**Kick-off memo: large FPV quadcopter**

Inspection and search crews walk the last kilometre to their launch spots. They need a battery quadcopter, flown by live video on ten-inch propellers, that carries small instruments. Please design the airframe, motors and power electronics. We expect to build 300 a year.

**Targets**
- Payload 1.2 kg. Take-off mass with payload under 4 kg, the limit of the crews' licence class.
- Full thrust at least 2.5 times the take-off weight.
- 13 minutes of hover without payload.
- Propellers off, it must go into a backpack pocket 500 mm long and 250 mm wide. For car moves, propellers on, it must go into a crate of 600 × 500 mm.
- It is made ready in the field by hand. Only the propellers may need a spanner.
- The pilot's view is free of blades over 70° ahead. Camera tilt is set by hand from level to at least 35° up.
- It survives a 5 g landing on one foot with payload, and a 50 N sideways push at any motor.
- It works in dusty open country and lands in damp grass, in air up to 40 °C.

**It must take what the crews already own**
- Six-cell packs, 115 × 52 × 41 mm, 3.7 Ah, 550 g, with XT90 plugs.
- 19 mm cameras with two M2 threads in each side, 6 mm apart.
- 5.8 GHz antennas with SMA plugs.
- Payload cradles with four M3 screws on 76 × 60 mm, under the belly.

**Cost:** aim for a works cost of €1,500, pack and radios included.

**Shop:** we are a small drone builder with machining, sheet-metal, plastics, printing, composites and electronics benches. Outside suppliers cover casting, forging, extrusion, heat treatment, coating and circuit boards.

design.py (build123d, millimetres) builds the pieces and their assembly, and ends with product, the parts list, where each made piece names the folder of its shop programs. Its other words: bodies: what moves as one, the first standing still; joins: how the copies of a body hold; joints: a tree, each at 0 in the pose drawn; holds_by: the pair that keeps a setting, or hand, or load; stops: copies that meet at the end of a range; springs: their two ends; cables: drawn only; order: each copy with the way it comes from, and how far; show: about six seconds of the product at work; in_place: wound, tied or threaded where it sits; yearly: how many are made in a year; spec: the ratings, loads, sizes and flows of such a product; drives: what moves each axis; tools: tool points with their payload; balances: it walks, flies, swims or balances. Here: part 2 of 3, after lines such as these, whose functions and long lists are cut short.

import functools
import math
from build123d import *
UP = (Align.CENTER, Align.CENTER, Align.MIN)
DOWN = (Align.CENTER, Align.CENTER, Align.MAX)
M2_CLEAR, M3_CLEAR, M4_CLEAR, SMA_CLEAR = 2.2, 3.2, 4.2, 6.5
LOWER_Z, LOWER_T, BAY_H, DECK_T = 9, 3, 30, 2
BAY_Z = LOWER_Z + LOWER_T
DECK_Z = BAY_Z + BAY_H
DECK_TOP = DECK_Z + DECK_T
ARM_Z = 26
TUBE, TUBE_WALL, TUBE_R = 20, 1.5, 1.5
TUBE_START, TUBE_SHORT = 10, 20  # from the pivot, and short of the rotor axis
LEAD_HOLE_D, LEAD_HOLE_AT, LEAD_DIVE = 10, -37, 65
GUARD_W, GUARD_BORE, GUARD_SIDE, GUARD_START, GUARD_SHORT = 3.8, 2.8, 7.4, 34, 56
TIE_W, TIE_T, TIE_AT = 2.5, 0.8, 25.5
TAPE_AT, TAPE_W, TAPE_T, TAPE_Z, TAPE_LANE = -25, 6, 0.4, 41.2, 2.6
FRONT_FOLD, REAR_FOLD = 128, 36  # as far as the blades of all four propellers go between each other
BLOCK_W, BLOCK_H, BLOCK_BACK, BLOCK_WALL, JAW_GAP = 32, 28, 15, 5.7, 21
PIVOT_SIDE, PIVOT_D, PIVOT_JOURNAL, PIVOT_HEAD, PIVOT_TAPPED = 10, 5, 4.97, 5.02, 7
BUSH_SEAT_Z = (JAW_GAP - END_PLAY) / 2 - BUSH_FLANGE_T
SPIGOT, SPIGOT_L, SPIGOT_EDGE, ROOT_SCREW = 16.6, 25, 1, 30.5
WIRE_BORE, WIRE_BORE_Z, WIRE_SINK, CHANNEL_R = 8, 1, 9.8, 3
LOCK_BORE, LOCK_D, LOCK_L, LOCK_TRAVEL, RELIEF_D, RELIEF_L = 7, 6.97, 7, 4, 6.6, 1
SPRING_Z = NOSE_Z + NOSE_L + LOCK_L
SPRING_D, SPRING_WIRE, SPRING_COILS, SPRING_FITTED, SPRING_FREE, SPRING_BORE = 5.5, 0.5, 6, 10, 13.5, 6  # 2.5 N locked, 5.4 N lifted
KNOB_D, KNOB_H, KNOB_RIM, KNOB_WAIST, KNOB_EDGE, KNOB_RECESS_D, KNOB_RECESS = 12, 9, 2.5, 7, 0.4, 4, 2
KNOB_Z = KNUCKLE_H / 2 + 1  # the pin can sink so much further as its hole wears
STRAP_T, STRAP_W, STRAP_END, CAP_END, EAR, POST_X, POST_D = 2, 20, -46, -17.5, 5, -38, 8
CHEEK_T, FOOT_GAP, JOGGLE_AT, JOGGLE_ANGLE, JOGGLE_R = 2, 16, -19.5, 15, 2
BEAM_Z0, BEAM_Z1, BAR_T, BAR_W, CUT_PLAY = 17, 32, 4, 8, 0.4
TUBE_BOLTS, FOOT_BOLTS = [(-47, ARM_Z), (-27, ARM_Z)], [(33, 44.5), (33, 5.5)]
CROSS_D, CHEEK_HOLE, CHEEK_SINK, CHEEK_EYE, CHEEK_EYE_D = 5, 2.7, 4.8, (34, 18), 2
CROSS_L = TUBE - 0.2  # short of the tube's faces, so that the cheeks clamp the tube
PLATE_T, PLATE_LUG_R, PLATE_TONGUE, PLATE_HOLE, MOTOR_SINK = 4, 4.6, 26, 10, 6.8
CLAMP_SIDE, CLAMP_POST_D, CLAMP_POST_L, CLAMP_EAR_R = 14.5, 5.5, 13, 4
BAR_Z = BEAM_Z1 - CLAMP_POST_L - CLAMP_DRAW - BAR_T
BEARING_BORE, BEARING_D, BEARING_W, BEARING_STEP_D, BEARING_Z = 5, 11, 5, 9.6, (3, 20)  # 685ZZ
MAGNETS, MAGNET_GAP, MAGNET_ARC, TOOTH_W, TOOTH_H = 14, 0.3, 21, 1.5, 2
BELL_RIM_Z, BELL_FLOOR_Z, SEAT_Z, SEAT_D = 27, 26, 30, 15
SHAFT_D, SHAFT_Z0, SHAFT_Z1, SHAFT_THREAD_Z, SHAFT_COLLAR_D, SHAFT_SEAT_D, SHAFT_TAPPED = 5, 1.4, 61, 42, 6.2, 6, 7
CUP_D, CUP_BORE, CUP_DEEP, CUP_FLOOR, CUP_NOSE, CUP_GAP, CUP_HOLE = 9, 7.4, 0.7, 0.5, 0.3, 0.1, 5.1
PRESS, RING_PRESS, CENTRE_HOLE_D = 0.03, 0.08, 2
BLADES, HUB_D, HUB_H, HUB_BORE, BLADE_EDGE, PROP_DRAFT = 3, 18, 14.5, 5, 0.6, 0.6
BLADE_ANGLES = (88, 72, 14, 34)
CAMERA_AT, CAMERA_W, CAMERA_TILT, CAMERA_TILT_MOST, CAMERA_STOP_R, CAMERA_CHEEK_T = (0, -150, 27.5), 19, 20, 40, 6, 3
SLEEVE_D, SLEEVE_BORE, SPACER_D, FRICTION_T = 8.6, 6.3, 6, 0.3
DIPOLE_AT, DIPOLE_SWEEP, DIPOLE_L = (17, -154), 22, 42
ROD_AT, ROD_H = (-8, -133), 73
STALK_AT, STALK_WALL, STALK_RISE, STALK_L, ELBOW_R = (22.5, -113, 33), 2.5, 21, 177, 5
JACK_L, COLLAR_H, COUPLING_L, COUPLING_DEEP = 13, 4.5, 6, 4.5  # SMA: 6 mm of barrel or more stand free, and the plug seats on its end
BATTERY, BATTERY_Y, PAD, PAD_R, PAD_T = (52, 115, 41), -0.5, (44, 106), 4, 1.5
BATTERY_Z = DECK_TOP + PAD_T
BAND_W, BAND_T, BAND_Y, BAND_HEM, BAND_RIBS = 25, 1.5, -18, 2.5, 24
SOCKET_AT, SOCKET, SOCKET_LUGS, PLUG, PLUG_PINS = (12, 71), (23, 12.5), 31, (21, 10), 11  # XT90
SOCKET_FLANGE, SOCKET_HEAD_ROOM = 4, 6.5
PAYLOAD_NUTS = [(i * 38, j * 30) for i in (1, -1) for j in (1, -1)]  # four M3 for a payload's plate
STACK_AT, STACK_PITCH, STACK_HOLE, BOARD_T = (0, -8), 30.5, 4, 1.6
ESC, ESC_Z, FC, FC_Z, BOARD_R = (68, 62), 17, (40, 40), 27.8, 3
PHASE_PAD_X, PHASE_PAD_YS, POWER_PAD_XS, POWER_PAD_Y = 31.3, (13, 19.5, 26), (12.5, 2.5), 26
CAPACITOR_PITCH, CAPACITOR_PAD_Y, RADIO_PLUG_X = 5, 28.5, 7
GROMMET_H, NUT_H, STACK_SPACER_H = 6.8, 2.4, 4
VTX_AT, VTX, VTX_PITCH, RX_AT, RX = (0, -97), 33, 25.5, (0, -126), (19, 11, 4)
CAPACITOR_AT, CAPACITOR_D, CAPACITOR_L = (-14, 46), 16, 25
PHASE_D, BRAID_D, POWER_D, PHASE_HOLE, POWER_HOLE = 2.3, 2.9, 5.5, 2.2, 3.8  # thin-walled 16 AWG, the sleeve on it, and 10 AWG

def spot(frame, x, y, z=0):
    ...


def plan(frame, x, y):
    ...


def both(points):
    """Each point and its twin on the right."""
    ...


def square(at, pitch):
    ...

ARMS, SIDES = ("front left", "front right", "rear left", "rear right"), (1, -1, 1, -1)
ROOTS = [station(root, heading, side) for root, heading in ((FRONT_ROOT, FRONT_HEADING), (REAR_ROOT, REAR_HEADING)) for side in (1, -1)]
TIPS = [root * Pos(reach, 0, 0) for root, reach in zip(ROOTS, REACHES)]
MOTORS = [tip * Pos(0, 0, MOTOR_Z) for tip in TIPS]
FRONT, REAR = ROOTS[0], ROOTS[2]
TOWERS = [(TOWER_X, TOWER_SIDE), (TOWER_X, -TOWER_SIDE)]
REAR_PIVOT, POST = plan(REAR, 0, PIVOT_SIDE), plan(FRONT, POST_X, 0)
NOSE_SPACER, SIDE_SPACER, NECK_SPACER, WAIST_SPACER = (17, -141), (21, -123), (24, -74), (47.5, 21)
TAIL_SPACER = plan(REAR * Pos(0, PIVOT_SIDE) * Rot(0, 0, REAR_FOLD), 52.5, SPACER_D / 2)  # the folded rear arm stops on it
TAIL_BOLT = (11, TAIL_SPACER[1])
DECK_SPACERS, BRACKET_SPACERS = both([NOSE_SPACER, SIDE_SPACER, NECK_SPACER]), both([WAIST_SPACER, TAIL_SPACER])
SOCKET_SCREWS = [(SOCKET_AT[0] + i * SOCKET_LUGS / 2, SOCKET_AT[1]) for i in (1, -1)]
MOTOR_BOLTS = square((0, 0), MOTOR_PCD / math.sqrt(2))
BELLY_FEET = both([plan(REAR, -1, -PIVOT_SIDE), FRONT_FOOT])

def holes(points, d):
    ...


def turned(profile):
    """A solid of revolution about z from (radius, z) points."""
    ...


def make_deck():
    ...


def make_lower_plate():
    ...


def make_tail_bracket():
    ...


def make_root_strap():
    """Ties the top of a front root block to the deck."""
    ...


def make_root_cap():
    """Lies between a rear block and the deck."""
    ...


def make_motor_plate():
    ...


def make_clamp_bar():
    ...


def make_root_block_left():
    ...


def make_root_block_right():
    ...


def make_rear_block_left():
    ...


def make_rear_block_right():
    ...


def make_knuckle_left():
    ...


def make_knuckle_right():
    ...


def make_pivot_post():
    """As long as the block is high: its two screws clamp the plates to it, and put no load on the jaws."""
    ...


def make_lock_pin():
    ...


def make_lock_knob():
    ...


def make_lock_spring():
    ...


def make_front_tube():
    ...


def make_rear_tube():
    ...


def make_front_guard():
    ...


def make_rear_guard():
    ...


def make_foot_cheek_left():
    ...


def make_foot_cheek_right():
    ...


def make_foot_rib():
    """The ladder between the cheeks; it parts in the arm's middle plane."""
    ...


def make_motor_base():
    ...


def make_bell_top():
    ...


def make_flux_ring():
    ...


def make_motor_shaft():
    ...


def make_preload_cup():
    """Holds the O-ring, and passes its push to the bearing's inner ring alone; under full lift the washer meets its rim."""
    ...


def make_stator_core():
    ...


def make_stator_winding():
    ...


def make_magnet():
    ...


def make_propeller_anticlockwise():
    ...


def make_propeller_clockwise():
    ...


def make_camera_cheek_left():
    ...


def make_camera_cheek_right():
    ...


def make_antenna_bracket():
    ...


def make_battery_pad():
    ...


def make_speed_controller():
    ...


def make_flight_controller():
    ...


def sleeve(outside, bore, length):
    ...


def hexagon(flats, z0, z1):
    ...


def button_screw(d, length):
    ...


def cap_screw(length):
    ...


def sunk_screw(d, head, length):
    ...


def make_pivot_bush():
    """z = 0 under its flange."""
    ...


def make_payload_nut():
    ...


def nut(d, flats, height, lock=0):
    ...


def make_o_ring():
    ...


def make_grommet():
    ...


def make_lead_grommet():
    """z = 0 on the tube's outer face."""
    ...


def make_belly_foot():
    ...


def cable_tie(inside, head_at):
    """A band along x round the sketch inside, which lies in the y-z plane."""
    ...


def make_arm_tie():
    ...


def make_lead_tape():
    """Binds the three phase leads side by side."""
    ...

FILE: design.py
def make_capacitor_tie():
    r = CAPACITOR_D / 2
    with BuildSketch() as inside:
        with Locations((0, -LOWER_T / 2 + r)):
            Rectangle(CAPACITOR_D, CAPACITOR_D + LOWER_T)
        fillet(inside.vertices().group_by(Axis.Y)[-1], r - 0.01)
    return cable_tie(inside.sketch, (0, CAPACITOR_D + 0.2))


def make_capacitor():
    with BuildPart() as can:
        Cylinder(CAPACITOR_D / 2, CAPACITOR_L, rotation=(90, 0, 0))
        fillet(can.edges().filter_by(GeomType.CIRCLE), 0.8)
    return can.part


def make_camera():
    """Looks along -y; the origin is on the tilt axis."""
    with BuildPart() as camera:
        with Locations((0, 3, 0)):
            Box(CAMERA_W, 12, CAMERA_W)
        fillet(camera.edges().filter_by(Axis.Y), 1.5)
        with Locations(Rot(90, 0, 0)):
            add(turned([(0, 0), (8.2, 0), (8.2, 5.5), (7, 5.5), (7, 7), (7.6, 7), (7.6, 8.5), (7, 8.5), (7, 10), (7.8, 10), (7.8, 13.5), (7.2, 14), (6, 14), (4.2, 12.3), (4.2, 11), (0, 11)]))
        with Locations(*[Plane((side * CAMERA_W / 2, 0, z), z_dir=(-side, 0, 0)) for side in (1, -1) for z in (0, -CAMERA_STOP_R)]):
            Cylinder(1, 4, align=UP, mode=Mode.SUBTRACT)
    return camera.part


def make_camera_lens():
    with BuildPart() as lens:
        with BuildSketch(Plane.XY):
            with BuildLine():
                Polyline((4.2, -12), (4.2, -11), (0, -11), (0, -13.2))
                TangentArc((0, -13.2), (4.2, -12), tangent=(1, 0))
            make_face()
        revolve(axis=Axis.Y)
    return lens.part


def make_bulkhead():
    """SMA jack, 1/4-36; its hexagon lies under z = 0."""
    with BuildPart() as jack:
        add(hexagon(8, -2, 0))
        add(turned([(0, -6), (1.8, -6), (1.8, 0), (3.175, 0), (3.175, JACK_L), (0, JACK_L)]))
    return jack.part


def make_bulkhead_collar():
    with BuildPart() as collar:
        add(sleeve(9.6, 6.35, COLLAR_H))
        chamfer(collar.edges().group_by(Axis.Z)[-1].sort_by(SortBy.RADIUS)[-1], 0.5)
    return collar.part


def plug_height(wall):
    """How far off the wall an SMA plug stands when it seats on its jack's end."""
    return JACK_L - wall - COUPLING_DEEP


def coupling(length):
    with BuildPart(mode=Mode.PRIVATE) as part:
        add(hexagon(8, 0, length))
        Cylinder(3.175, COUPLING_DEEP, align=UP, mode=Mode.SUBTRACT)
    return part.part


def make_rod_plug():
    with BuildPart() as plug:
        add(coupling(COUPLING_L + 1))
    return plug.part


def make_rod_antenna():
    foot, top = COUPLING_L + 1, ROD_H - plug_height(DECK_T)
    with BuildPart() as rod:
        add(turned([(0, foot), (2.1, foot), (2.2, 17), (2.8, 18), (3.4, 37), (2.9, 38), (2.9, top), (0, top)]))
        fillet(rod.edges().group_by(Axis.Z)[-1], 2.4)
    return rod.part


def stalk_start():
    """Where the stalk leaves its elbow, which lies along z and bends toward +y."""
    return Plane((0, ELBOW_R + 5, COUPLING_L + ELBOW_R - 1), x_dir=(1, 0, 0), z_dir=(0, 1, 0))


def make_stalk_elbow():
    with BuildPart() as elbow:
        with BuildSketch(Plane.XY.offset(COUPLING_L - 1)):
            Circle(3.6)
        revolve(axis=Axis((0, ELBOW_R, COUPLING_L - 1), (-1, 0, 0)), revolution_arc=90)
        with Locations(stalk_start()):
            Cylinder(3.6, 5, align=DOWN)
        add(hexagon(8, 0, COUPLING_L))
        Cylinder(3.175, COUPLING_DEEP, align=UP, mode=Mode.SUBTRACT)
    return elbow.part


def make_stalk_antenna():
    """Along z from its elbow, with the two elements of a V dipole on its head."""
    with BuildPart() as stalk:
        add(turned([(0, 0), (2.6, 0), (2.6, 14), (1.7, 15), (1.7, STALK_L - 4), (0, STALK_L - 4)]))
        with Locations((0, 0, STALK_L)):
            Cylinder(6.5, 11)
        fillet(stalk.edges().filter_by(GeomType.CIRCLE).filter_by(lambda e: e.radius > 6), 2.5)
        for way, length in (((-0.9, -0.1, 0.4), 42), ((0, -1, 0), 44)):
            with Locations(Plane((0, 0, STALK_L), z_dir=way)):
                add(turned([(0, 0), (4.2, 0), (3.6, 10), (3.2, length - 2), (2.6, length - 0.6), (1.5, length), (0, length)]))
    return stalk.part


def make_dipole_element():
    with BuildPart() as element:
        Cylinder(3.6, 6.5, align=DOWN)
        with Locations(Location((0, 0, -3.2), (0, 90, 0))):
            add(turned([(0, 0), (1.8, 0), (1.8, 6), (1.2, 7), (1.2, DIPOLE_L - 12), (2.2, DIPOLE_L - 11), (2.2, DIPOLE_L - 1), (1.4, DIPOLE_L), (0, DIPOLE_L)]))
        Cylinder(1.5, 6.5, align=DOWN, mode=Mode.SUBTRACT)
    return element.part


def make_video_transmitter():
    with BuildPart() as unit:
        with BuildSketch():
            RectangleRounded(VTX, VTX, 3)
        extrude(amount=9)
        with Locations((0, 0, 9)):
            with GridLocations(3.5, 0, 8, 1):
                Box(1.4, VTX - 6, 4, align=UP)  # heat sink
        with Locations(*square((0, 0), VTX_PITCH)):
            Cylinder(1, 6, align=UP, mode=Mode.SUBTRACT)
    return unit.part


def make_receiver():
    with BuildPart() as unit:
        Box(*RX, align=UP)
        fillet(unit.edges().group_by(Axis.Z)[-1], 1)
    return unit.part


def make_battery():
    w, l, h = BATTERY
    with BuildPart() as pack:
        Box(w, l, h, align=UP)
        fillet(pack.edges(), 3)
        with Locations((17.5, 0, h), (-17.5, 0, h)):
            Box(0.8, l, 1, mode=Mode.SUBTRACT)  # seams of the edge guards
        with Locations((17.5, -l / 2, h / 2), (-17.5, -l / 2, h / 2)):
            Box(0.8, 1, h, mode=Mode.SUBTRACT)
        with Locations((0, 6 - l / 2, h)):
            Box(w, 0.8, 1, mode=Mode.SUBTRACT)
        with BuildSketch(Plane.XZ.offset(l / 2)):
            with Locations((0, h / 2 - 1)):
                RectangleRounded(31, 31, 4)  # the wrap leaves the cells' end bare
        extrude(amount=-1, mode=Mode.SUBTRACT)
        with Locations((0, 1 - l / 2, h / 2 + 2)):
            Box(31, 0.8, 0.6, mode=Mode.SUBTRACT)  # seam between the cells
        with Locations(*[(side * w / 2, y, h / 2) for side in (1, -1) for y in (14, -42)]):
            Box(0.8, 24, 28, mode=Mode.SUBTRACT)
        with Locations(*[(side * w / 2, y, h / 2 + z) for side in (1, -1) for y, z in ((14, 11), (14, 7), (14, -10), (-42, 0))]):
            Box(1.6, 24, 0.6, mode=Mode.SUBTRACT)  # grooves in the side panels
        with Locations((0, 26, h)):
            Box(33, 56, 1.6)  # cover over the tabs and leads
        with Locations(*[Location((side * 17.5, l / 2 - 4, h - 3.5), (90, 0, 0)) for side in (1, -1)]):
            Cylinder(4.5, 10)  # lead outlets
    return pack.part


def make_battery_strap():
    w, _, h = BATTERY
    top, under = PAD_T + h, -DECK_T
    with BuildPart() as strap:
        with BuildSketch(Plane.XZ):
            with BuildLine():
                side = w / 2 + BAND_T
                Polyline((side, top - 2), (side, under - BAND_T), (-side, under - BAND_T), (-side, top - 2))
                bow = Spline((-side, top - 2), (-side + 7, top + 3.5), (0, top + 5), (side - 7, top + 3.5), (side, top - 2), tangents=((0, 1), (0, -1)))  # doubled where it closes
            make_face()
            with BuildSketch(mode=Mode.SUBTRACT) as inside:
                with Locations((0, (top + under) / 2)):
                    Rectangle(w, top - under)
                fillet(inside.vertices().group_by(Axis.Y)[-1], 3)
        extrude(amount=BAND_W / 2, both=True)
        ribs = [bow @ ((k + 0.5) / BAND_RIBS) for k in range(BAND_RIBS)]
        with Locations(*[(p.X, 0, p.Y) for p in ribs]):
            Cylinder(0.4, BAND_W - 2 * BAND_HEM, rotation=(90, 0, 0), mode=Mode.SUBTRACT)  # ribbed webbing between two plain hems
        with Locations((-w / 2 - BAND_T, 0, 14)):
            Box(2.6, BAND_W + 5, 10)  # buckle
    return strap.part


def make_power_socket():
    """XT90 with lugs: it stands on two spacers, and z = 0 on the deck's underside."""
    with BuildPart() as socket:
        with BuildSketch():
            RectangleRounded(SOCKET_LUGS + 7, SOCKET[1], 3)
            add(holes([(SOCKET_LUGS / 2, 0), (-SOCKET_LUGS / 2, 0)], M3_CLEAR), mode=Mode.SUBTRACT)
        extrude(amount=-SOCKET_FLANGE)
        with BuildSketch():
            RectangleRounded(*SOCKET, 1.7)
            RectangleRounded(*PLUG, 1.5, mode=Mode.SUBTRACT)
        extrude(amount=12)
        with Locations((PLUG_PINS / 2, 0, -SOCKET_FLANGE), (-PLUG_PINS / 2, 0, -SOCKET_FLANGE)):
            Cylinder(3, 3, align=DOWN)  # solder cups
    return socket.part


def make_battery_plug():
    with BuildPart() as plug:
        with BuildSketch():
            RectangleRounded(PLUG[0] + PRESS, PLUG[1] + PRESS, 1.5)
        extrude(amount=17)
        with Locations((PLUG_PINS / 2, 0, 17), (-PLUG_PINS / 2, 0, 17)):
            Cone(4, 3, 2, align=UP)
    return plug.part


# ---------------------------------------------------------------- places

FLIP = Rot(180, 0, 0)
AXES = [root * Pos(0, 0, ARM_Z) for root in ROOTS]
PIVOTS = [axis * Pos(0, side * PIVOT_SIDE, 0) for axis, side in zip(AXES, SIDES)]
LOCKS = [axis * Pos(0, -side * PIVOT_SIDE, 0) for axis, side in zip(AXES, SIDES)]
ROTORS = [Location(motor.position, angle) for motor, angle in zip(MOTORS, BLADE_ANGLES)]
CAMERA = Location(CAMERA_AT, (-CAMERA_TILT, 0, 0))
CAMERA_SEATS = [CAMERA * Pos(side * (CAMERA_W / 2 + CAMERA_CHEEK_T), 0, z) * Rot(0, side * 90, 0) for side in (1, -1) for z in (0, -CAMERA_STOP_R)]
ROD = Pos(*ROD_AT, DECK_TOP)
SIDE_JACK = Pos(*STALK_AT) * Rot(STALK_RISE, 0, 0) * Rot(0, 90, 0)
ELBOW = SIDE_JACK * Pos(0, 0, plug_height(STALK_WALL))
STACK = square(STACK_AT, STACK_PITCH)
GROMMET_ZS = [z - (GROMMET_H - BOARD_T) / 2 for z in (ESC_Z, FC_Z)]
COVERS = [root * Pos(0, 0, ARM_Z + BLOCK_H / 2) * (Location() if side > 0 else Pos(0, 0, STRAP_T) * FLIP) for root, side in zip(ROOTS, SIDES)]
WASHERED, WASHER_T = both([NOSE_SPACER, TAIL_SPACER]), 0.5
CHEEK_BOLTS = [(x, TUBE / 2, z) for x, z in TUBE_BOLTS] + [(x, FOOT_GAP / 2, z) for x, z in FOOT_BOLTS]

if __name__ == "__main__":
    m3x8, m3x10 = button_screw(3, 8), button_screw(3, 10)
    cheek_screw, motor_screw = sunk_screw(2.5, 4.7, 8), sunk_screw(3, 6.72, 8)
    lock_nut, spacer, post = nut(3, 5.5, 2.4, 1.6), sleeve(SPACER_D, 3, BAY_H), sleeve(POST_D, 4, BLOCK_H)
    strap, cap, belly_foot, payload_nut, m3_washer = make_root_strap(), make_root_cap(), make_belly_foot(), make_payload_nut(), sleeve(7, 3.2, WASHER_T)
    pivot_post, bush, knuckle_left, knuckle_right = make_pivot_post(), make_pivot_bush(), make_knuckle_left(), make_knuckle_right()
    lock_pin, lock_spring, lock_knob = make_lock_pin(), make_lock_spring(), make_lock_knob()
    front_tube, rear_tube, front_guard, rear_guard, arm_tie = make_front_tube(), make_rear_tube(), make_front_guard(), make_rear_guard(), make_arm_tie()
    cheek_left, cheek_right, rib, motor_plate, clamp_bar = make_foot_cheek_left(), make_foot_cheek_right(), make_foot_rib(), make_motor_plate(), make_clamp_bar()
    tube_spacer, foot_spacer, clamp_post = sleeve(CROSS_D, 2.5, CROSS_L), sleeve(CROSS_D, 2.5, FOOT_GAP), sleeve(CLAMP_POST_D, 3, CLAMP_POST_L)
    base, core, winding, bell, ring, magnet, shaft = make_motor_base(), make_stator_core(), make_stator_winding(), make_bell_top(), make_flux_ring(), make_magnet(), make_motor_shaft()
    outer_ring, inner_ring, o_ring = sleeve(BEARING_D, 7.3, BEARING_W), sleeve(6.9, BEARING_BORE, BEARING_W), make_o_ring()
    cup, shaft_washer, tape, socket_spacer = make_preload_cup(), sleeve(9, 3.2, 0.8), make_lead_tape(), sleeve(SPACER_D, 3, BAY_H - SOCKET_FLANGE)
    anticlockwise, clockwise, propeller_washer = make_propeller_anticlockwise(), make_propeller_clockwise(), sleeve(10, 5.3, 1)
    lead_grommet, grommet, stack_spacer, post_washer = make_lead_grommet(), make_grommet(), sleeve(6, 3.2, STACK_SPACER_H), sleeve(9, 4.3, 0.8)
    bulkhead, collar, dipole, friction_washer = make_bulkhead(), make_bulkhead_collar(), make_dipole_element(), sleeve(5, M2_CLEAR, FRICTION_T)
    assembly = Compound(children=[
        Pos(0, 0, LOWER_Z) * make_lower_plate(),  # Lower plate-1
        Pos(0, 0, DECK_Z) * make_deck(),  # Deck-1
        Pos(0, 0, DECK_TOP) * make_tail_bracket(),  # Tail bracket-1
        *[Pos(*at, BAY_Z) * spacer for at in DECK_SPACERS + BRACKET_SPACERS],  # Bay spacer
        *[Pos(*at, LOWER_Z) * FLIP * m3x8 for at in DECK_SPACERS + BRACKET_SPACERS + SOCKET_SCREWS],  # Floor screw
        *[Pos(*at, BAY_Z) * payload_nut for at in PAYLOAD_NUTS],  # Payload nut
        *[Pos(*at, DECK_TOP + DECK_T * (at in BRACKET_SPACERS)) * m3_washer for at in WASHERED],  # Deck washer
        *[Pos(*at, DECK_TOP + WASHER_T * (at in WASHERED)) * m3x8 for at in DECK_SPACERS],  # Deck screw
        *[Pos(*at, DECK_TOP + DECK_T + WASHER_T * (at in WASHERED)) * m3x10 for at in BRACKET_SPACERS + both([TAIL_BOLT])],  # Bracket screw
        *[Pos(*at, DECK_Z) * FLIP * lock_nut for at in both([TAIL_BOLT])],  # Bracket nut
        *[Pos(*at, BAY_Z) * post for at in both([POST])],  # Root post
        *[Pos(*at, LOWER_Z) * FLIP * button_screw(4, 12) for at in both([POST])],  # Post floor screw
        *[Pos(*at, DECK_TOP) * post_washer for at in both([POST])],  # Post washer
        *[Pos(*at, DECK_TOP + 0.8) * button_screw(4, 12) for at in both([POST])],  # Post screw
        *[cover * strap for cover in COVERS[:2]],  # Root strap
        *[cover * cap for cover in COVERS[2:]],  # Root cap
        *[Pos(*at, LOWER_Z) * belly_foot for at in BELLY_FEET],  # Belly foot
        AXES[0] * make_root_block_left(),  # Root block left-1
        AXES[1] * make_root_block_right(),  # Root block right-1
        AXES[2] * make_rear_block_left(),  # Rear block left-1
        AXES[3] * make_rear_block_right(),  # Rear block right-1
        *[root * Pos(*at, LOWER_Z) * FLIP * m3x10 for root in ROOTS for at in TOWERS],  # Block floor screw
        *[root * Pos(*at, DECK_Z) * m3x8 for root in ROOTS[:2] for at in TOWERS],  # Strap screw
        *[Pos(*at, DECK_Z) * m3x8 for at in both([plan(REAR, *TOWERS[1])])],  # Cap screw
        *[Pos(*at, DECK_TOP) * m3x10 for at in both([plan(REAR, *TOWERS[0])])],  # Block deck screw
        *[pivot * Pos(0, 0, -BLOCK_H / 2) * pivot_post for pivot in PIVOTS],  # Pivot post
        *[pivot * Pos(0, 0, LOWER_Z - ARM_Z) * FLIP * m3x8 for pivot in PIVOTS],  # Pivot floor screw
        *[pivot * Pos(0, 0, DECK_Z - ARM_Z) * m3x8 for pivot in PIVOTS[:2]],  # Pivot screw
        *[pivot * Pos(0, 0, DECK_TOP + DECK_T - ARM_Z) * button_screw(3, 12) for pivot in PIVOTS[2:]],  # Pivot deck screw
        *[pivot * end * Pos(0, 0, BUSH_SEAT_Z) * bush for pivot in PIVOTS for end in (Location(), FLIP)],  # Pivot bush
        *[axis * knuckle_left for axis in AXES[::2]],  # Knuckle left
        *[axis * knuckle_right for axis in AXES[1::2]],  # Knuckle right
        *[lock * lock_pin for lock in LOCKS],  # Lock pin
        *[lock * Pos(0, 0, SPRING_Z) * lock_spring for lock in LOCKS],  # Lock spring
        *[lock * Pos(0, 0, KNOB_Z) * lock_knob for lock in LOCKS],  # Lock knob
        *[lock * Pos(0, 0, KNOB_Z + KNOB_H - KNOB_RECESS) * cap_screw(10) for lock in LOCKS],  # Lock stem
        *[axis * front_tube for axis in AXES[:2]],  # Front tube
        *[axis * rear_tube for axis in AXES[2:]],  # Rear tube
        *[axis * Pos(ROOT_SCREW, 0, -TUBE / 2) * FLIP * button_screw(3, 6) for axis in AXES],  # Root screw
        *[axis * Pos(GUARD_START, side * GUARD_SIDE, (TUBE + GUARD_W) / 2) * front_guard for axis in AXES[:2] for side in (1, -1)],  # Front guard
        *[axis * Pos(GUARD_START, side * GUARD_SIDE, (TUBE + GUARD_W) / 2) * rear_guard for axis in AXES[2:] for side in (1, -1)],  # Rear guard
        *[axis * Pos(TIE_AT, 0, 0) * arm_tie for axis in AXES],  # Arm tie
        *[tip * Pos(LEAD_HOLE_AT, 0, ARM_Z + TUBE / 2) * lead_grommet for tip in TIPS],  # Lead grommet
        *[tip * Pos(TAPE_AT, 0, TAPE_Z) * tape for tip in TIPS],  # Lead tape
        *[tip * cheek_left for tip in TIPS],  # Foot cheek left
        *[tip * cheek_right for tip in TIPS],  # Foot cheek right
        *[tip * rib for tip in TIPS],  # Foot rib
        *[tip * Pos(x, CROSS_L / 2, z) * Rot(90, 0, 0) * tube_spacer for tip in TIPS for x, z in TUBE_BOLTS],  # Tube spacer
        *[tip * Pos(x, FOOT_GAP / 2, z) * Rot(90, 0, 0) * foot_spacer for tip in TIPS for x, z in FOOT_BOLTS],  # Foot spacer
        *[tip * Pos(x, side * (y + CHEEK_T - 0.05), z) * Rot(-90 * side, 0, 0) * cheek_screw for tip in TIPS for side in (1, -1) for x, y, z in CHEEK_BOLTS],  # Cheek screw
        *[tip * Pos(0, 0, BEAM_Z1) * motor_plate for tip in TIPS],  # Motor plate
        *[tip * Pos(0, 0, BAR_Z) * clamp_bar for tip in TIPS],  # Clamp bar
        *[tip * Pos(0, side * CLAMP_SIDE, BEAM_Z1 - CLAMP_POST_L) * clamp_post for tip in TIPS for side in (1, -1)],  # Clamp post
        *[motor * Pos(0, side * CLAMP_SIDE, 0) * m3x10 for motor in MOTORS for side in (1, -1)],  # Plate screw
        *[tip * Pos(0, side * CLAMP_SIDE, BAR_Z) * FLIP * m3x10 for tip in TIPS for side in (1, -1)],  # Clamp screw
        *[motor * Pos(*at, 0.04 - PLATE_T) * FLIP * motor_screw for motor in MOTORS for at in MOTOR_BOLTS],  # Motor screw
        *[motor * base for motor in MOTORS],  # Motor base
        *[motor * core for motor in MOTORS],  # Stator core
        *[motor * winding for motor in MOTORS],  # Stator winding
        *[motor * Pos(0, 0, z) * outer_ring for motor in MOTORS for z in BEARING_Z],  # Bearing outer ring
        *[motor * Pos(0, 0, z) * inner_ring for motor in MOTORS for z in BEARING_Z],  # Bearing inner ring
        *[rotor * shaft for rotor in ROTORS],  # Motor shaft
        *[rotor * bell for rotor in ROTORS],  # Bell top
        *[rotor * ring for rotor in ROTORS],  # Flux ring
        *[rotor * Rot(0, 0, k * 360 / MAGNETS) * magnet for rotor in ROTORS for k in range(MAGNETS)],  # Magnet
        *[rotor * Pos(0, 0, SHAFT_Z0 + CUP_GAP) * cup for rotor in ROTORS],  # Preload cup
        *[rotor * Pos(0, 0, SHAFT_Z0 + (CUP_GAP + CUP_DEEP) / 2) * o_ring for rotor in ROTORS],  # Preload ring
        *[rotor * Pos(0, 0, SHAFT_Z0) * FLIP * shaft_washer for rotor in ROTORS],  # Shaft washer
        *[rotor * Pos(0, 0, SHAFT_Z0 - 0.8) * FLIP * button_screw(3, 6) for rotor in ROTORS],  # Shaft screw
        *[ROTORS[k] * Pos(0, 0, SEAT_Z) * anticlockwise for k in (0, 3)],  # Propeller anticlockwise
        *[ROTORS[k] * Pos(0, 0, SEAT_Z) * clockwise for k in (1, 2)],  # Propeller clockwise
        *[rotor * Pos(0, 0, SEAT_Z + HUB_H) * propeller_washer for rotor in ROTORS],  # Propeller washer
        *[rotor * Pos(0, 0, SEAT_Z + HUB_H + 1) * nut(5, 8, 4.7, 1.5) for rotor in ROTORS],  # Propeller nut
        Location() * make_camera_cheek_left(),  # Camera cheek left-1
        Location() * make_camera_cheek_right(),  # Camera cheek right-1
        CAMERA * make_camera(),  # Camera-1
        CAMERA * make_camera_lens(),  # Camera lens-1
        *[seat * friction_washer for seat in CAMERA_SEATS],  # Camera washer
        *[seat * Pos(0, 0, FRICTION_T) * cap_screw(6) for seat in CAMERA_SEATS],  # Camera screw
        *[Pos(side * DIPOLE_AT[0], DIPOLE_AT[1], LOWER_Z) * Rot(0, 0, 90 - side * (90 + DIPOLE_SWEEP)) * dipole for side in (1, -1)],  # Dipole element
        *[Pos(*at, BAY_Z) * m3x8 for at in both([DIPOLE_AT])],  # Dipole screw
        Location() * make_antenna_bracket(),  # Antenna bracket-1
        *[place * bulkhead for place in (ROD * Pos(0, 0, -DECK_T), SIDE_JACK * Pos(0, 0, -STALK_WALL))],  # Bulkhead jack
        *[place * collar for place in (ROD, SIDE_JACK)],  # Bulkhead collar
        ROD * Pos(0, 0, plug_height(DECK_T)) * make_rod_plug(),  # Rod plug-1
        ROD * Pos(0, 0, plug_height(DECK_T)) * make_rod_antenna(),  # Rod antenna-1
        ELBOW * make_stalk_elbow(),  # Stalk elbow-1
        ELBOW * stalk_start().location * make_stalk_antenna(),  # Stalk antenna-1
        Pos(*VTX_AT, BAY_Z) * make_video_transmitter(),  # Video transmitter-1
        *[Pos(*at, LOWER_Z) * FLIP * cap_screw(8) for at in square(VTX_AT, VTX_PITCH)],  # Transmitter screw

        Pos(*RX_AT, BAY_Z) * make_receiver(),  # Receiver-1
        Pos(*STACK_AT, ESC_Z) * make_speed_controller(),  # Speed controller-1
        Pos(*STACK_AT, FC_Z) * make_flight_controller(),  # Flight controller-1
        *[Pos(*at, LOWER_Z) * FLIP * button_screw(3, 30) for at in STACK],  # Stack screw
        *[Pos(*at, BAY_Z) * nut(3, 5.5, NUT_H) for at in STACK],  # Stack nut
        *[Pos(*at, z) * grommet for z in GROMMET_ZS for at in STACK],  # Grommet
        *[Pos(*at, GROMMET_ZS[0] + GROMMET_H) * stack_spacer for at in STACK],  # Stack spacer
        *[Pos(*at, GROMMET_ZS[1] + GROMMET_H) * lock_nut for at in STACK],  # Stack lock nut
        Pos(*CAPACITOR_AT, BAY_Z + CAPACITOR_D / 2) * make_capacitor(),  # Capacitor-1
        Pos(*CAPACITOR_AT, BAY_Z) * Rot(0, 0, 90) * make_capacitor_tie(),  # Capacitor tie-1
        Pos(*SOCKET_AT, DECK_Z) * make_power_socket(),  # Power socket-1
        *[Pos(*at, BAY_Z) * socket_spacer for at in SOCKET_SCREWS],  # Socket spacer
        *[Pos(*at, DECK_Z) * m3x10 for at in SOCKET_SCREWS],  # Socket screw
        Pos(0, BATTERY_Y, DECK_TOP) * make_battery_pad(),  # Battery pad-1
        Pos(0, BATTERY_Y, BATTERY_Z) * make_battery(),  # Battery-1
        Pos(*SOCKET_AT, DECK_Z) * make_battery_plug(),  # Battery plug-1
        Pos(0, BAND_Y, DECK_TOP) * make_battery_strap(),  # Battery strap-1
    ])


# ---------------------------------------------------------------- the product

def copies(name, count, first=0):
    return [f"{name}-{first + i + 1}" for i in range(count)]


def of(name, k, count=1):
    """The copies of a piece that belong to arm k."""
    return copies(name, count, k * count)


def handed(name, k):
    return f"{name} {'left' if SIDES[k] > 0 else 'right'}-{k // 2 + 1}"


def ended(name, k, count=1):
    return of(f"{'Front' if k < 2 else 'Rear'} {name}", k % 2, count)


def block_of(k):
    return f"{'Root' if k < 2 else 'Rear'} block {'left' if SIDES[k] > 0 else 'right'}-1"


def pin_body(k):
    return of("Lock pin", k) + of("Lock knob", k) + of("Lock stem", k)


def propeller(k):
    return f"Propeller {'anticlockwise' if k in (0, 3) else 'clockwise'}-{k // 2 + 1}"


def way(frame, x, y, z):
    return tuple((frame * Pos(x, y, z)).position - frame.position)


def tapped(d, pitch, start, end, male=False):
    return {"male": male, "d": d, "pitch": pitch, "from": list(start), "to": list(end)}


def made(folder, material, finish, **more):
    return {"folder": folder, "material": material, "finish": finish, **more}


def bought(name, material, finish, grams, **more):
    return {"bought": name, "material": material, "finish": finish, "grams": grams, **more}


def standard(name, finish="blackened steel"):
    return {"bought": name, "finish": finish}


def threaded_spacer(d, pitch, outside, length, grams):
    return bought(f"aluminium round spacer M{d} x {length}, threaded, outside {outside}", "aluminium", "black anodised", grams, threads=[tapped(d, pitch, (0, 0, 0), (0, 0, length))])


def arm_body(k):
    return [handed("Knuckle", k), *ended("tube", k), *ended("guard", k, 2), *of("Pivot bush", k, 2), *of("Lock spring", k), *of("Root screw", k), *of("Arm tie", k), *of("Lead grommet", k),
            *of("Lead tape", k), *of("Foot cheek left", k), *of("Foot cheek right", k), *of("Foot rib", k), *of("Tube spacer", k, 2), *of("Foot spacer", k, 2), *of("Cheek screw", k, 8), *of("Motor plate", k),
            *of("Clamp bar", k), *of("Clamp post", k, 2), *of("Plate screw", k, 2), *of("Clamp screw", k, 2), *of("Motor screw", k, 4), *of("Motor base", k), *of("Stator core", k), *of("Stator winding", k),
            *of("Bearing outer ring", k, 2)]


def rotor_body(k):
    return [*of("Motor shaft", k), *of("Bell top", k), *of("Flux ring", k), *of("Magnet", k, MAGNETS), *of("Bearing inner ring", k, 2), *of("Preload cup", k), *of("Preload ring", k),
            *of("Shaft washer", k), *of("Shaft screw", k), propeller(k), *of("Propeller washer", k), *of("Propeller nut", k)]


def arm_joins(k):
    (tube,), (base,), (core,), (ring,), (shaft,), (bell,) = ended("tube", k), *(of(name, k) for name in ("Motor base", "Stator core", "Flux ring", "Motor shaft", "Bell top"))
    return [[handed("Knuckle", k), tube, "glue"], *[[guard, tube, "glue"] for guard in ended("guard", k, 2)], [*of("Arm tie", k), tube, "tie"], [core, base, "glue"],
            *[[spacer, tube, "glue"] for spacer in of("Tube spacer", k, 2)], *[[bush, handed("Knuckle", k), "press"] for bush in of("Pivot bush", k, 2)], [*of("Pivot post", k), block_of(k), "press"],
            *[[outer, base, "press"] for outer in of("Bearing outer ring", k, 2)],  # the inner rings slide on the journal, and are clamped between its collar and the preload cup
            [shaft, bell, "press"], [bell, ring, "press"], *[[magnet, ring, "glue"] for magnet in of("Magnet", k, MAGNETS)]]


def turned_rotors(angles):
    return {f"{name} rotor": angle for name, angle in zip(ARMS, angles)}


def arm_joints(k):
    name, turn = ARMS[k], [0, 0, SIDES[k]]
    first = [other for other in range(4) if other != k and (k < 2 or other >= 2)]  # the rear arms fold first; the propellers stay on, and are turned by hand to pass each other
    after = {f"{arm} lock": LOCK_TRAVEL for arm in ARMS} | turned_rotors(PASSING_ROTORS[k]) | {f"{ARMS[other]} fold": FOLDS[other] for other in first}
    return [{"name": f"{name} fold", "type": "hinge", "on": "frame", "moves": f"{name} arm", "at": spot(PIVOTS[k], 0, 0), "axis": turn, "range": [0, FOLDS[k]], "after": after, "lifted": True,
             "holds_by": [*of("Lock pin", k), block_of(k)]},  # the pin drops in at both ends
            {"name": f"{name} lock", "type": "slide", "on": f"{name} arm", "moves": f"{name} pin", "at": spot(LOCKS[k], 0, 0), "axis": [0, 0, 1], "range": [0, LOCK_TRAVEL]},
            {"name": f"{name} rotor", "type": "hinge", "on": f"{name} arm", "moves": f"{name} propeller", "at": spot(MOTORS[k], 0, 0), "axis": [0, 0, SPINS[k]]}]


def arm_stops(k):
    name, knuckle, block = ARMS[k], handed("Knuckle", k), block_of(k)
    return [{"joint": f"{name} fold", "at": 0, "between": [knuckle, block]},
            {"joint": f"{name} fold", "at": FOLDS[k], "between": [knuckle, block] if k < 2 else [*ended("tube", k), f"Bay spacer-{7 + k}"]},
            {"joint": f"{name} lock", "at": 0, "between": [*of("Lock pin", k), block]},
            {"joint": f"{name} lock", "at": LOCK_TRAVEL, "between": [*of("Lock pin", k), knuckle]}]


def phase_leads(k):
    """Three leads from the winding to the speed controller: two under the guards, one through the tube. Each crosses the fold in a braided sleeve, which is stiff enough to push its slack back into the bay."""
    arm, root, tip, side, end = f"{ARMS[k]} arm", ROOTS[k], TIPS[k], SIDES[k], -1 if k < 2 else 1
    dive = way(root, -1, 0, -math.tan(math.radians(LEAD_DIVE)))
    inward, top, middle, leads = way(root, -1, 0, 0), ARM_Z + (TUBE + GUARD_W) / 2, ARM_Z + WIRE_BORE_Z, []
    for lane, pad_y, bay, angle in zip((1, 0, -1), PHASE_PAD_YS, BAY_WAYS[k // 2], PAD_APPROACHES[k // 2]):
        v, pad = -lane * side, Vector(side * PHASE_PAD_X, STACK_AT[1] + end * pad_y, PAD_TOP)
        toward = Vector(side * math.sin(math.radians(angle)), -end * math.cos(math.radians(angle)), 0)
        taped = [(tip, -13.5, 3 * v, TAPE_Z), (tip, TAPE_AT, TAPE_LANE * v, TAPE_Z)]
        if lane:
            along = [*taped, (tip, 2 - GUARD_SHORT, GUARD_SIDE * v, top), (root, GUARD_START - 1, GUARD_SIDE * v, top), (root, 12, 1.7 * v, top)]
        else:
            along = [*taped, (tip, LEAD_HOLE_AT, 0, ARM_Z + (TUBE - TUBE_WALL) / 2), (tip, -46, 0, 30.2), (root, TUBE_START + SPIGOT_L + 12, 0, middle), (root, 12, 0, middle)]
        on_arm = [[arm, spot(frame, x, y, z), dive if x == LEAD_HOLE_AT else inward] for frame, x, y, z in along]
        in_bay = [["frame", spot(root, -BLOCK_BACK, 1.7 * v, top if lane else middle), inward], *[["frame", (side * x, y, z), (side * dx, dy, dz)] for (x, y, z), (dx, dy, dz) in bay]]
        leads.append({"d": PHASE_D, "finish": "black silicone", "through": [
            *on_arm, *in_bay, ["frame", tuple(pad + (Vector(0, 0, 1) - toward) * PAD_BEND), tuple(toward)], ["frame", tuple(pad), (0, 0, -1)]]})
        leads.append({"d": BRAID_D, "finish": "black fabric", "through": [*on_arm[-1 if lane else -2:], *in_bay[:2]]})
    return leads


def lead(d, finish, *through):
    return {"d": d, "finish": finish, "through": [[point[2] if len(point) > 2 else "frame", point[0], point[1]] for point in through]}


def put(names, source=(0, 0, 1), travel=40, **more):
    return {"put": names, "from": list(source), "travel": travel, **more}


def arm_steps(k):
    name, out, left, under = ARMS[k], way(ROOTS[k], 1, 0, 0), way(ROOTS[k], 0, 1, 0), (0, 0, -1)
    right = [-v for v in left]
    outer, inner, screws, bushes = of("Bearing outer ring", k, 2), of("Bearing inner ring", k, 2), of("Cheek screw", k, 8), of("Pivot bush", k, 2)
    return [
        {"group": f"{name} bell", "steps": [{"put": of("Bell top", k)}, put(of("Motor shaft", k), under, 40), put(of("Flux ring", k), under, 10), put(of("Magnet", k, MAGNETS), under, 25)]},  # then balanced, with epoxy putty under the rim
        {"group": f"{name} stator", "steps": [{"put": of("Stator core", k) + of("Stator winding", k)}]},
        {"group": f"{name} motor", "steps": [
            {"put": of("Motor base", k)}, put([outer[0], inner[0]], under, 15), put([outer[1], inner[1]], travel=15), put([f"@{name} stator"], travel=25), put([f"@{name} bell"], travel=35),
            put(of("Preload cup", k), under, 10), put(of("Preload ring", k), under, 10), put(of("Shaft washer", k), under, 10), put(of("Shaft screw", k), under, 15)]},
        {"group": f"{name} mount", "steps": [
            {"put": of("Motor plate", k)}, put(of("Clamp post", k, 2), under, 10), put(of("Plate screw", k, 2), travel=15), put([f"@{name} motor"], travel=15), put(of("Motor screw", k, 4), under, 25)]},
        {"group": f"{name} arm", "steps": [
            {"put": [handed("Knuckle", k)]}, put(bushes[:1], travel=10), put(bushes[1:], under, 10),
            put(of("Lock spring", k), under, 25), put(of("Lock pin", k), under, 30), put(of("Lock knob", k), travel=10), put(of("Lock stem", k), travel=15),
            put(ended("tube", k), out, 30), put(of("Root screw", k), under, 15), put(ended("guard", k, 2) + of("Lead grommet", k), travel=10),
            put(of("Tube spacer", k, 2), left, 25), put(of("Foot cheek left", k), left, 15), put(screws[:2], left, 15), put(of("Foot spacer", k, 2), right, 15), put(screws[2:4], left, 15),
            put(of("Foot rib", k), right, 25), put(of("Foot cheek right", k), right, 15), put(screws[4:], right, 15), put([f"@{name} mount"], travel=40), put(of("Clamp bar", k), under, 15),
            put(of("Clamp screw", k, 2), under, 15), {"put": of("Arm tie", k), "in_place": "tied"}, {"put": of("Lead tape", k), "in_place": "wound"},
            put([block_of(k)], way(ROOTS[k], -1, 0, 0), 35, aside={copy: [0, 0, LOCK_TRAVEL] for copy in pin_body(k)}), put(of("Pivot post", k), travel=32)]},
        put([f"@{name} arm"]), put(of("Block floor screw", k, 2) + of("Pivot floor screw", k), under, 15)]


CARBON = "phenolic laminate"
STRONG, CARBON_LOOK, BLACK, OLIVE = "aluminium 7075-T6", "#242527 plastic", "black anodised", "#4a5030 paint"
SPINS, FOLDS, STOWED_ROTORS = (1, -1, -1, 1), (FRONT_FOLD, FRONT_FOLD, REAR_FOLD, REAR_FOLD), (38, 14, -26, 16)
PASSING_ROTORS, READY_ROTORS = [(39, 51, -42, 24), (-48, 21, 12, -30), STOWED_ROTORS, STOWED_ROTORS], (38, 110, -146, -88)
BAY_WAYS = [  # where the phase leads of a front and a rear arm bow through the bay: the slack for the fold
    [[((28, -68.5, 37.5), (-1, 0.05, 0)), ((7, -53, 35), (0, 1, -0.15))], [((32, -68.5, 28), (-1, 0.05, 0)), ((14, -55, 27), (0, 1, 0.05))], [((30, -68, 33.5), (-1, 0.05, -0.05)), ((14.5, -58, 32), (0, 1, -0.1))]],
    [[((42, 23, 38), (0.2, -1, 0)), ((47.5, 11, 33), (-0.3, -1, -1))], [((28.5, 33, 25.5), (-1, -0.1, -0.1)), ((13, 21.5, 27), (0.1, -1, 0.3))], [((22, 36, 37.5), (-1, 0, 0)), ((10, 27, 34), (0, -1, -0.4))]]]
PAD_BEND, PAD_APPROACHES = 11, ((30, 30, 30), (-80, 80, 85))
PAD_TOP, FC_TOP, FC_FRONT = ESC_Z + BOARD_T, FC_Z + BOARD_T, STACK_AT[1] - FC[1] / 2
RED_PIN, BLACK_PIN = ((SOCKET_AT[0] + i * PLUG_PINS / 2, SOCKET_AT[1]) for i in (1, -1))
MOTOR = "wound stator 3614, 12 slots, 640 KV, 25.2 V, 40 A"

product = {
    "name": "Ten-inch folding FPV quadcopter",
    "yearly": 300,
    "pieces": {
        "Lower plate": made("lower_plate", CARBON, CARBON_LOOK), "Deck": made("deck", CARBON, CARBON_LOOK), "Tail bracket": made("tail_bracket", CARBON, "black plastic"),
        "Root strap": made("root_strap", CARBON, CARBON_LOOK), "Root cap": made("root_cap", CARBON, CARBON_LOOK),
        "Motor plate": made("motor_plate", CARBON, CARBON_LOOK), "Clamp bar": made("clamp_bar", STRONG, BLACK),
        "Front tube": made("front_tube", CARBON, CARBON_LOOK), "Rear tube": made("rear_tube", CARBON, CARBON_LOOK),
        "Front guard": made("front_guard", "PVC", "black plastic"), "Rear guard": made("rear_guard", "PVC", "black plastic"),
        "Root block left": made("root_block_left", STRONG, BLACK), "Root block right": made("root_block_right", STRONG, BLACK),
        "Rear block left": made("rear_block_left", STRONG, BLACK), "Rear block right": made("rear_block_right", STRONG, BLACK),
        "Knuckle left": made("knuckle_left", STRONG, BLACK), "Knuckle right": made("knuckle_right", STRONG, BLACK),
        "Pivot post": made("pivot_post", "stainless steel 420", "stainless steel"), "Preload cup": made("preload_cup", "brass C360", "brass"),
        "Lock pin": made("lock_pin", "stainless steel 420", "stainless steel"), "Lock knob": made("lock_knob", "aluminium 6061-T6", BLACK),
        "Lock spring": made("lock_spring", "stainless steel 304", "stainless steel"),
        "Foot cheek left": made("foot_cheek_left", "aluminium 5052-H32", BLACK), "Foot cheek right": made("foot_cheek_right", "aluminium 5052-H32", BLACK),
        "Foot rib": made("foot_rib", "PA6-GF30", "black plastic"),
        "Motor base": made("motor_base", STRONG, "#4a5030 anodised"), "Bell top": made("bell_top", STRONG, "#272a1d anodised"),
        "Flux ring": made("flux_ring", "mild steel S235", OLIVE), "Motor shaft": made("motor_shaft", "alloy steel 42CrMo4", "blackened steel"),
        "Propeller anticlockwise": made("propeller_anticlockwise", "PA6-GF30", "#3c3d3f plastic"), "Propeller clockwise": made("propeller_clockwise", "PA6-GF30", "#3c3d3f plastic"),
        "Camera cheek left": made("camera_cheek_left", "PA12", "black plastic"), "Camera cheek right": made("camera_cheek_right", "PA12", "black plastic"),
        "Antenna bracket": made("antenna_bracket", "PA12", "black plastic"), "Battery pad": made("battery_pad", "rubber", "black rubber"),
        "Speed controller": made("speed_controller", "FR4", "black plastic"), "Flight controller": made("flight_controller", "FR4", "black plastic"),
        "Stator core": bought(MOTOR, "electrical steel", "dark grey paint", 50), "Stator winding": bought(MOTOR, "copper", "#a4501e copper", 27),
        "Magnet": bought("neodymium arc magnet N48SH, 14 x 7 x 1.8", "neodymium", "nickel", 1.3),
        "Bearing outer ring": {"bought": "BEARING 685"}, "Bearing inner ring": {"bought": "BEARING 685"}, "Preload ring": {"bought": "ORING 5x1"},
        "Bay spacer": threaded_spacer(3, 0.5, SPACER_D, BAY_H, 1.8), "Root post": threaded_spacer(4, 0.7, POST_D, BLOCK_H, 3), "Clamp post": threaded_spacer(3, 0.5, CLAMP_POST_D, CLAMP_POST_L, 0.7),
        "Tube spacer": threaded_spacer(2.5, 0.45, CROSS_D, CROSS_L, 0.8), "Socket spacer": threaded_spacer(3, 0.5, SPACER_D, BAY_H - SOCKET_FLANGE, 1.5),
        "Foot spacer": threaded_spacer(2.5, 0.45, CROSS_D, FOOT_GAP, 0.7),
        **{name: standard("ISO7380 M3x8") for name in ("Floor screw", "Strap screw", "Cap screw", "Pivot screw", "Pivot floor screw", "Dipole screw")},
        **{name: standard("ISO7380 M3x10") for name in ("Block floor screw", "Block deck screw", "Plate screw", "Clamp screw", "Socket screw")},
        **{name: standard("ISO10511 M3") for name in ("Bracket nut", "Stack lock nut")},
        "Root screw": standard("ISO7380 M3x6"), "Pivot deck screw": standard("ISO7380 M3x12", "#55575a steel"),
        "Payload nut": bought("broaching press nut M3 for laminate, 4.2 mm hole", "steel", "zinc steel", 0.35, threads=[tapped(3, 0.5, (0, 0, 1.5), (0, 0, -1.5))]),
        "Deck screw": standard("ISO7380 M3x8", "#55575a steel"), "Bracket screw": standard("ISO7380 M3x10", "#55575a steel"),
        "Post screw": standard("ISO7380 M4x12", "#55575a steel"), "Post floor screw": standard("ISO7380 M4x12"), "Post washer": standard("ISO7089 M4"),
        "Deck washer": standard("ISO7089 M3"), "Shaft washer": bought("large washer M3, 3.2 x 9 x 0.8, ISO 7093", "steel", "blackened steel", 0.35),
        "Propeller washer": standard("ISO7089 M5"), "Propeller nut": standard("ISO7040 M5"),
        "Motor screw": standard("ISO10642 M3x8"), "Camera washer": standard("NYLON M2", "black plastic"), "Transmitter screw": standard("ISO4762 M2x8"),
        "Stack screw": standard("ISO7380 M3x30"), "Stack nut": standard("ISO4032 M3"), "Belly foot": standard("FOOT 10x8", "black rubber"),
        "Cheek screw": bought("countersunk screw M2.5 x 8, ISO 14581, A2", "stainless steel", "#77797b steel", 0.35, threads=[tapped(2.5, 0.45, (0, 0, -1.1), (0, 0, -8), True)]),
        "Camera screw": bought("socket screw M2 x 6, ISO 4762, with thread lock", "steel", "blackened steel", 0.3, threads=[tapped(2, 0.4, (0, 0, 0), (0, 0, -6), True)]),
        "Shaft screw": bought("button head screw M3 x 6, ISO 7380, with thread lock", "steel", "blackened steel", 0.5, threads=[tapped(3, 0.5, (0, 0, 0), (0, 0, -6), True)]),
        "Lock stem": bought("socket screw M2 x 10, ISO 4762, with thread lock", "steel", "blackened steel", 0.4, threads=[tapped(2, 0.4, (0, 0, 0), (0, 0, -10), True)]),
        "Pivot bush": bought("flanged composite bush 5 x 7 x 5, flange 10", "steel", "#77797b steel", 1),
        "Lead tape": bought("self-fusing silicone tape, 6 mm wide", "silicone", "black rubber", 0.1, flexible=True),
        "Lead grommet": bought("rubber grommet for a 10 mm hole, 10 x 7, 1.5 mm panel", "rubber", "black rubber", 0.68, flexible=True),
        "Stack spacer": bought("nylon spacer M3 x 4, plain, outside 6", "PA6", "black plastic", 0.1),
        "Grommet": bought("silicone stack grommet M3, for a 4 mm hole", "silicone", "blue rubber", 0.15, flexible=True),
        "Arm tie": bought("cable tie 2.5 x 100, nylon, 80 N", "PA6", "black plastic", 0.3, flexible=True),
        "Capacitor tie": bought("cable tie 2.5 x 100, nylon, 80 N", "PA6", "black plastic", 0.3, flexible=True),
        "Capacitor": bought("electrolytic capacitor 1000 uF 50 V, low ESR, 16 x 25", "aluminium", "black plastic", 7),
        "Camera": bought("micro FPV camera 19 mm, 1080p, 5 V 1 W", "aluminium", "black anodised", 8,
                         threads=[tapped(2, 0.4, (side * CAMERA_W / 2, 0, z), (side * (CAMERA_W / 2 - 4), 0, z)) for side in (1, -1) for z in (0, -CAMERA_STOP_R)]),
        "Camera lens": bought("micro FPV camera 19 mm, 1080p, 5 V 1 W", "glass", "#10141c glass", 1),
        "Video transmitter": bought("digital video transmitter 5.8 GHz, 7 to 26 V 9 W, two antenna ports, with heat sink", "aluminium", "black anodised", 28,
                                    threads=[tapped(2, 0.4, (x, y, 0), (x, y, 6)) for x, y in square((0, 0), VTX_PITCH)]),
        "Receiver": bought("radio control receiver 868 MHz, 5 V 0.5 W, two antenna ports", "FR4", "#5a1830 plastic", 2),
        "Bulkhead jack": bought("SMA bulkhead jack, 13 mm thread, with pigtail", "brass", "gold", 2.5, threads=[tapped(6.35, 0.706, (0, 0, 0), (0, 0, JACK_L), True)]),
        "Bulkhead collar": bought("round nut 1/4-36 for SMA bulkheads", "aluminium", "black anodised", 0.5, threads=[tapped(6.35, 0.706, (0, 0, 0), (0, 0, COLLAR_H))]),
        "Rod plug": bought("whip antenna 5.8 GHz, SMA", "brass", "gold", 2.5, threads=[tapped(6.35, 0.706, (0, 0, 0), (0, 0, COUPLING_DEEP))]),
        "Rod antenna": bought("whip antenna 5.8 GHz, SMA", "ABS", "black plastic", 3),
        "Stalk elbow": bought("V dipole antenna on a 180 mm stalk, SMA elbow", "brass", "#e2b13c paint", 5, threads=[tapped(6.35, 0.706, (0, 0, 0), (0, 0, COUPLING_DEEP))]),
        "Stalk antenna": bought("V dipole antenna on a 180 mm stalk, SMA elbow", "ABS", "black plastic", 11),
        "Dipole element": bought("loaded antenna element 868 MHz with M3 brass hub", "ABS", "black plastic", 1.5, threads=[tapped(3, 0.5, (0, 0, 0), (0, 0, -6.5))]),
        "Power socket": bought("XT90 connector with two lugs, 90 A, 180 A for 10 s", "PA6", "black plastic", 12),
        "Battery plug": bought("XT90 plug on the battery's leads", "PA6", "#f0b414 plastic", 8),
        "Battery": bought("lithium polymer battery pack 6S, 22.2 V, 3700 mAh, 60 C", "lithium polymer", "#1f2022 plastic", 550),
        "Battery strap": bought("hook-and-loop battery strap 25 x 300 with buckle", "fabric", "black fabric", 9, flexible=True),
    },
    "bodies": {"frame": ["Lower plate-1"], **{f"{name} arm": arm_body(k) for k, name in enumerate(ARMS)}, **{f"{name} propeller": rotor_body(k) for k, name in enumerate(ARMS)},
               **{f"{name} pin": pin_body(k) for k, name in enumerate(ARMS)}, "camera": ["Camera-1", "Camera lens-1", *copies("Camera screw", 4), *copies("Camera washer", 4)]},
    "joins": [*[join for k in range(4) for join in arm_joins(k)], *[[foot, "Lower plate-1", "glue"] for foot in copies("Belly foot", 4)], ["Battery pad-1", "Deck-1", "glue"],
              *[[press_nut, "Lower plate-1", "press"] for press_nut in copies("Payload nut", 4)],
              ["Receiver-1", "Lower plate-1", "glue"],  # double-sided foam tape
              ["Battery strap-1", "Battery-1", "tie"],  # drawn tight through its buckle and closed by hook and loop
              ["Battery plug-1", "Power socket-1", "press"],  # its sprung contacts grip, and it pulls out by hand
              ["Capacitor tie-1", "Capacitor-1", "tie"]],
    "joints": [*[joint for k in range(4) for joint in arm_joints(k)],
               {"name": "camera tilt", "type": "hinge", "on": "frame", "moves": "camera", "at": CAMERA_AT, "axis": [-1, 0, 0], "range": [-CAMERA_TILT, CAMERA_TILT_MOST - CAMERA_TILT],
                "holds_by": ["Camera washer-1", "Camera cheek left-1"]}],
    "stops": [*[stop for k in range(4) for stop in arm_stops(k)],
              *[{"joint": "camera tilt", "at": at, "between": ["Camera screw-2", "Camera cheek left-1"]} for at in (-CAMERA_TILT, CAMERA_TILT_MOST - CAMERA_TILT)]],
    "springs": [{"copy": f"Lock spring-{k + 1}", "from": [f"{name} pin", spot(LOCKS[k], 0, 0, SPRING_Z)], "to": [f"{name} arm", spot(LOCKS[k], 0, 0, SPRING_Z + SPRING_FITTED)]}
                for k, name in enumerate(ARMS)],
    # 640 rpm/V gives 0.015 N m an ampere: 21 A rated, 35 A peak, which is all that the propeller takes at full throttle on a full pack; 12,000 rpm under load.
    "drives": [{"joint": f"{name} rotor", "by": [f"Stator core-{k + 1}", f"Flux ring-{k + 1}"], "rated": 0.3, "peak": 0.5, "speed": 72000, "brake": False} for k, name in enumerate(ARMS)],
    "tools": [{"on": "Lower plate-1", "at": [0, 0, LOWER_Z], "payload_kg": 1.2}],
    "balances": True,  # it flies
    # Battery rail: 6S pack, 22.2 V (25.2 V full), 15 A in hover, 85 A rated, 140 A peak; XT90 and two 10 AWG leads to the speed controller, with 1000 uF and a 26 V suppressor across it.
    # The pack has no protection board and the motors' rail no fuse, as usual on such craft. All four motor processors read the rail's current: they hold it to 140 A, and after 10 s to 85 A.
    # Motors: each on its own three-phase bridge of the speed controller, by three 16 AWG leads; no brakes or encoders, back EMF gives the position.
    # Flight controller: battery rail behind a 2 A fuse, four throttle lines and current sense by an eight-way lead; it makes 12 V 1 A for the video, 5 V 1 A for the receiver and 3.3 V for itself.
    # All four step-down converters bear 65 V. USB and the 5 V converter feed the 5 V rail through a diode each, so neither feeds the other.
    # Video transmitter: 12 V, 0.75 A, and a serial line from the flight controller; it feeds the camera by its own lead, and the rod and stalk antennas by coaxial pigtails.
    # Receiver: 5 V 0.1 A and a serial line from the flight controller, by a five-way plug that can't enter the video's four-way socket; coaxial leads to the nose dipole.
    # Stop: the radio's switch or a lost link disarms all four bridges; pulling the XT90 cuts everything.
    "cables": [
        *[cable for k in range(4) for cable in phase_leads(k)],
        lead(POWER_D, "#e8541c silicone", ((RED_PIN[0], 53, 83), (0, 1, 0)), ((*RED_PIN, 65), (0, 0, -1)), ((*RED_PIN, DECK_Z + 19), (0, 0, -1))),
        lead(POWER_D, "black silicone", ((-17.5, 53, 83), (0.3, 1, 0)), ((-4.5, 69, 79.5), (1, 0.45, -0.6)), ((*BLACK_PIN, DECK_Z + 19), (0, 0, -1))),
        *[lead(POWER_D, colour, ((*pin, DECK_Z - 7), (0, 0, -1)), ((pin[0], pin[1] - 18, 17), (0, -1, 0)), ((pad_x, STACK_AT[1] + POWER_PAD_Y + 6, PAD_TOP + POWER_D / 2), (0, -1, 0)),
               ((pad_x, STACK_AT[1] + POWER_PAD_Y, PAD_TOP + POWER_D / 2), (0, -1, 0))) for colour, pin, pad_x in zip(("red silicone", "black silicone"), (RED_PIN, BLACK_PIN), POWER_PAD_XS)],
        *[lead(1, colour, ((CAPACITOR_AT[0] + i * 3.75, CAPACITOR_AT[1] - CAPACITOR_L / 2, BAY_Z + CAPACITOR_D / 2 + 3), (0, -1, 0)),
               ((CAPACITOR_AT[0] + i * CAPACITOR_PITCH / 2, STACK_AT[1] + CAPACITOR_PAD_Y, PAD_TOP), (0, 0, -1))) for i, colour in ((1, "red silicone"), (-1, "black silicone"))],
        lead(1.6, "white plastic", ((0, -39, PAD_TOP + 1.5), (0, -1, 0)), ((0, -45, 25.5), (0, 0, 1)), ((0, -38, FC_TOP + 1.5), (0, 1, 0)), ((0, FC_FRONT, FC_TOP + 1.5), (0, 1, 0))),
        lead(2, "#7a2040 plastic", ((RADIO_PLUG_X, FC_FRONT, FC_Z - 1.5), (0, -1, 0)), ((7, -54, 22.5), (0, -1, -0.2)), ((6, -80.5, 17), (0, -1, 0))),
        lead(2, "#7a2040 plastic", ((-RADIO_PLUG_X, FC_FRONT, FC_Z - 1.5), (0, -1, 0)), ((-13, -58, 22), (-0.35, -1, -0.15)), ((-19.5, -92, 18), (0, -1, -0.1)),
             ((-16, -118, 14.5), (0.3, -1, 0)), ((-9.5, -126, 14), (1, -0.2, 0))),
        lead(2, "#7a2040 plastic", (spot(CAMERA, 4, 9, 0), way(CAMERA, 0, 1, 0), "camera"), ((11, -129, 22), (0, 1, 0)), ((5, -113.5, 17), (0, 1, 0))),
        lead(1.2, "black plastic", ((*ROD_AT, DECK_Z - 6), (0, 0, -1)), ((-11, -126, 29), (-0.3, 1, 0)), ((-16, -101, 31), (0, 1, 0)), ((-10, -95, 31), (1, 0, 0)), ((-4, -101, 31), (0, -1, 0)),
             ((-6, -115, 31), (0, -1, 0)), ((-7, -121, 25), (0, 0, -1)), ((-8, -113.5, 19), (0, 1, 0))),  # its loop lets the deck lift 60 mm
        lead(1.2, "black plastic", ((STALK_AT[0] - STALK_WALL - 6, *STALK_AT[1:]), (-1, 0, 0)), ((3, -120, 25), (-0.3, -0.3, -1)), ((0, -113.5, 19), (0, 1, 0))),
        *[lead(1.1, "black plastic", ((side * 5, RX_AT[1] - RX[1] / 2, 14), (0, -1, 0)), ((side * 6, -139, 10.5), (0, -0.5, -1)), ((side * (DIPOLE_AT[0] - 2), DIPOLE_AT[1] + 3, 5.8), (side * 0.6, -0.8, 0)))
          for side in (1, -1)],
    ],
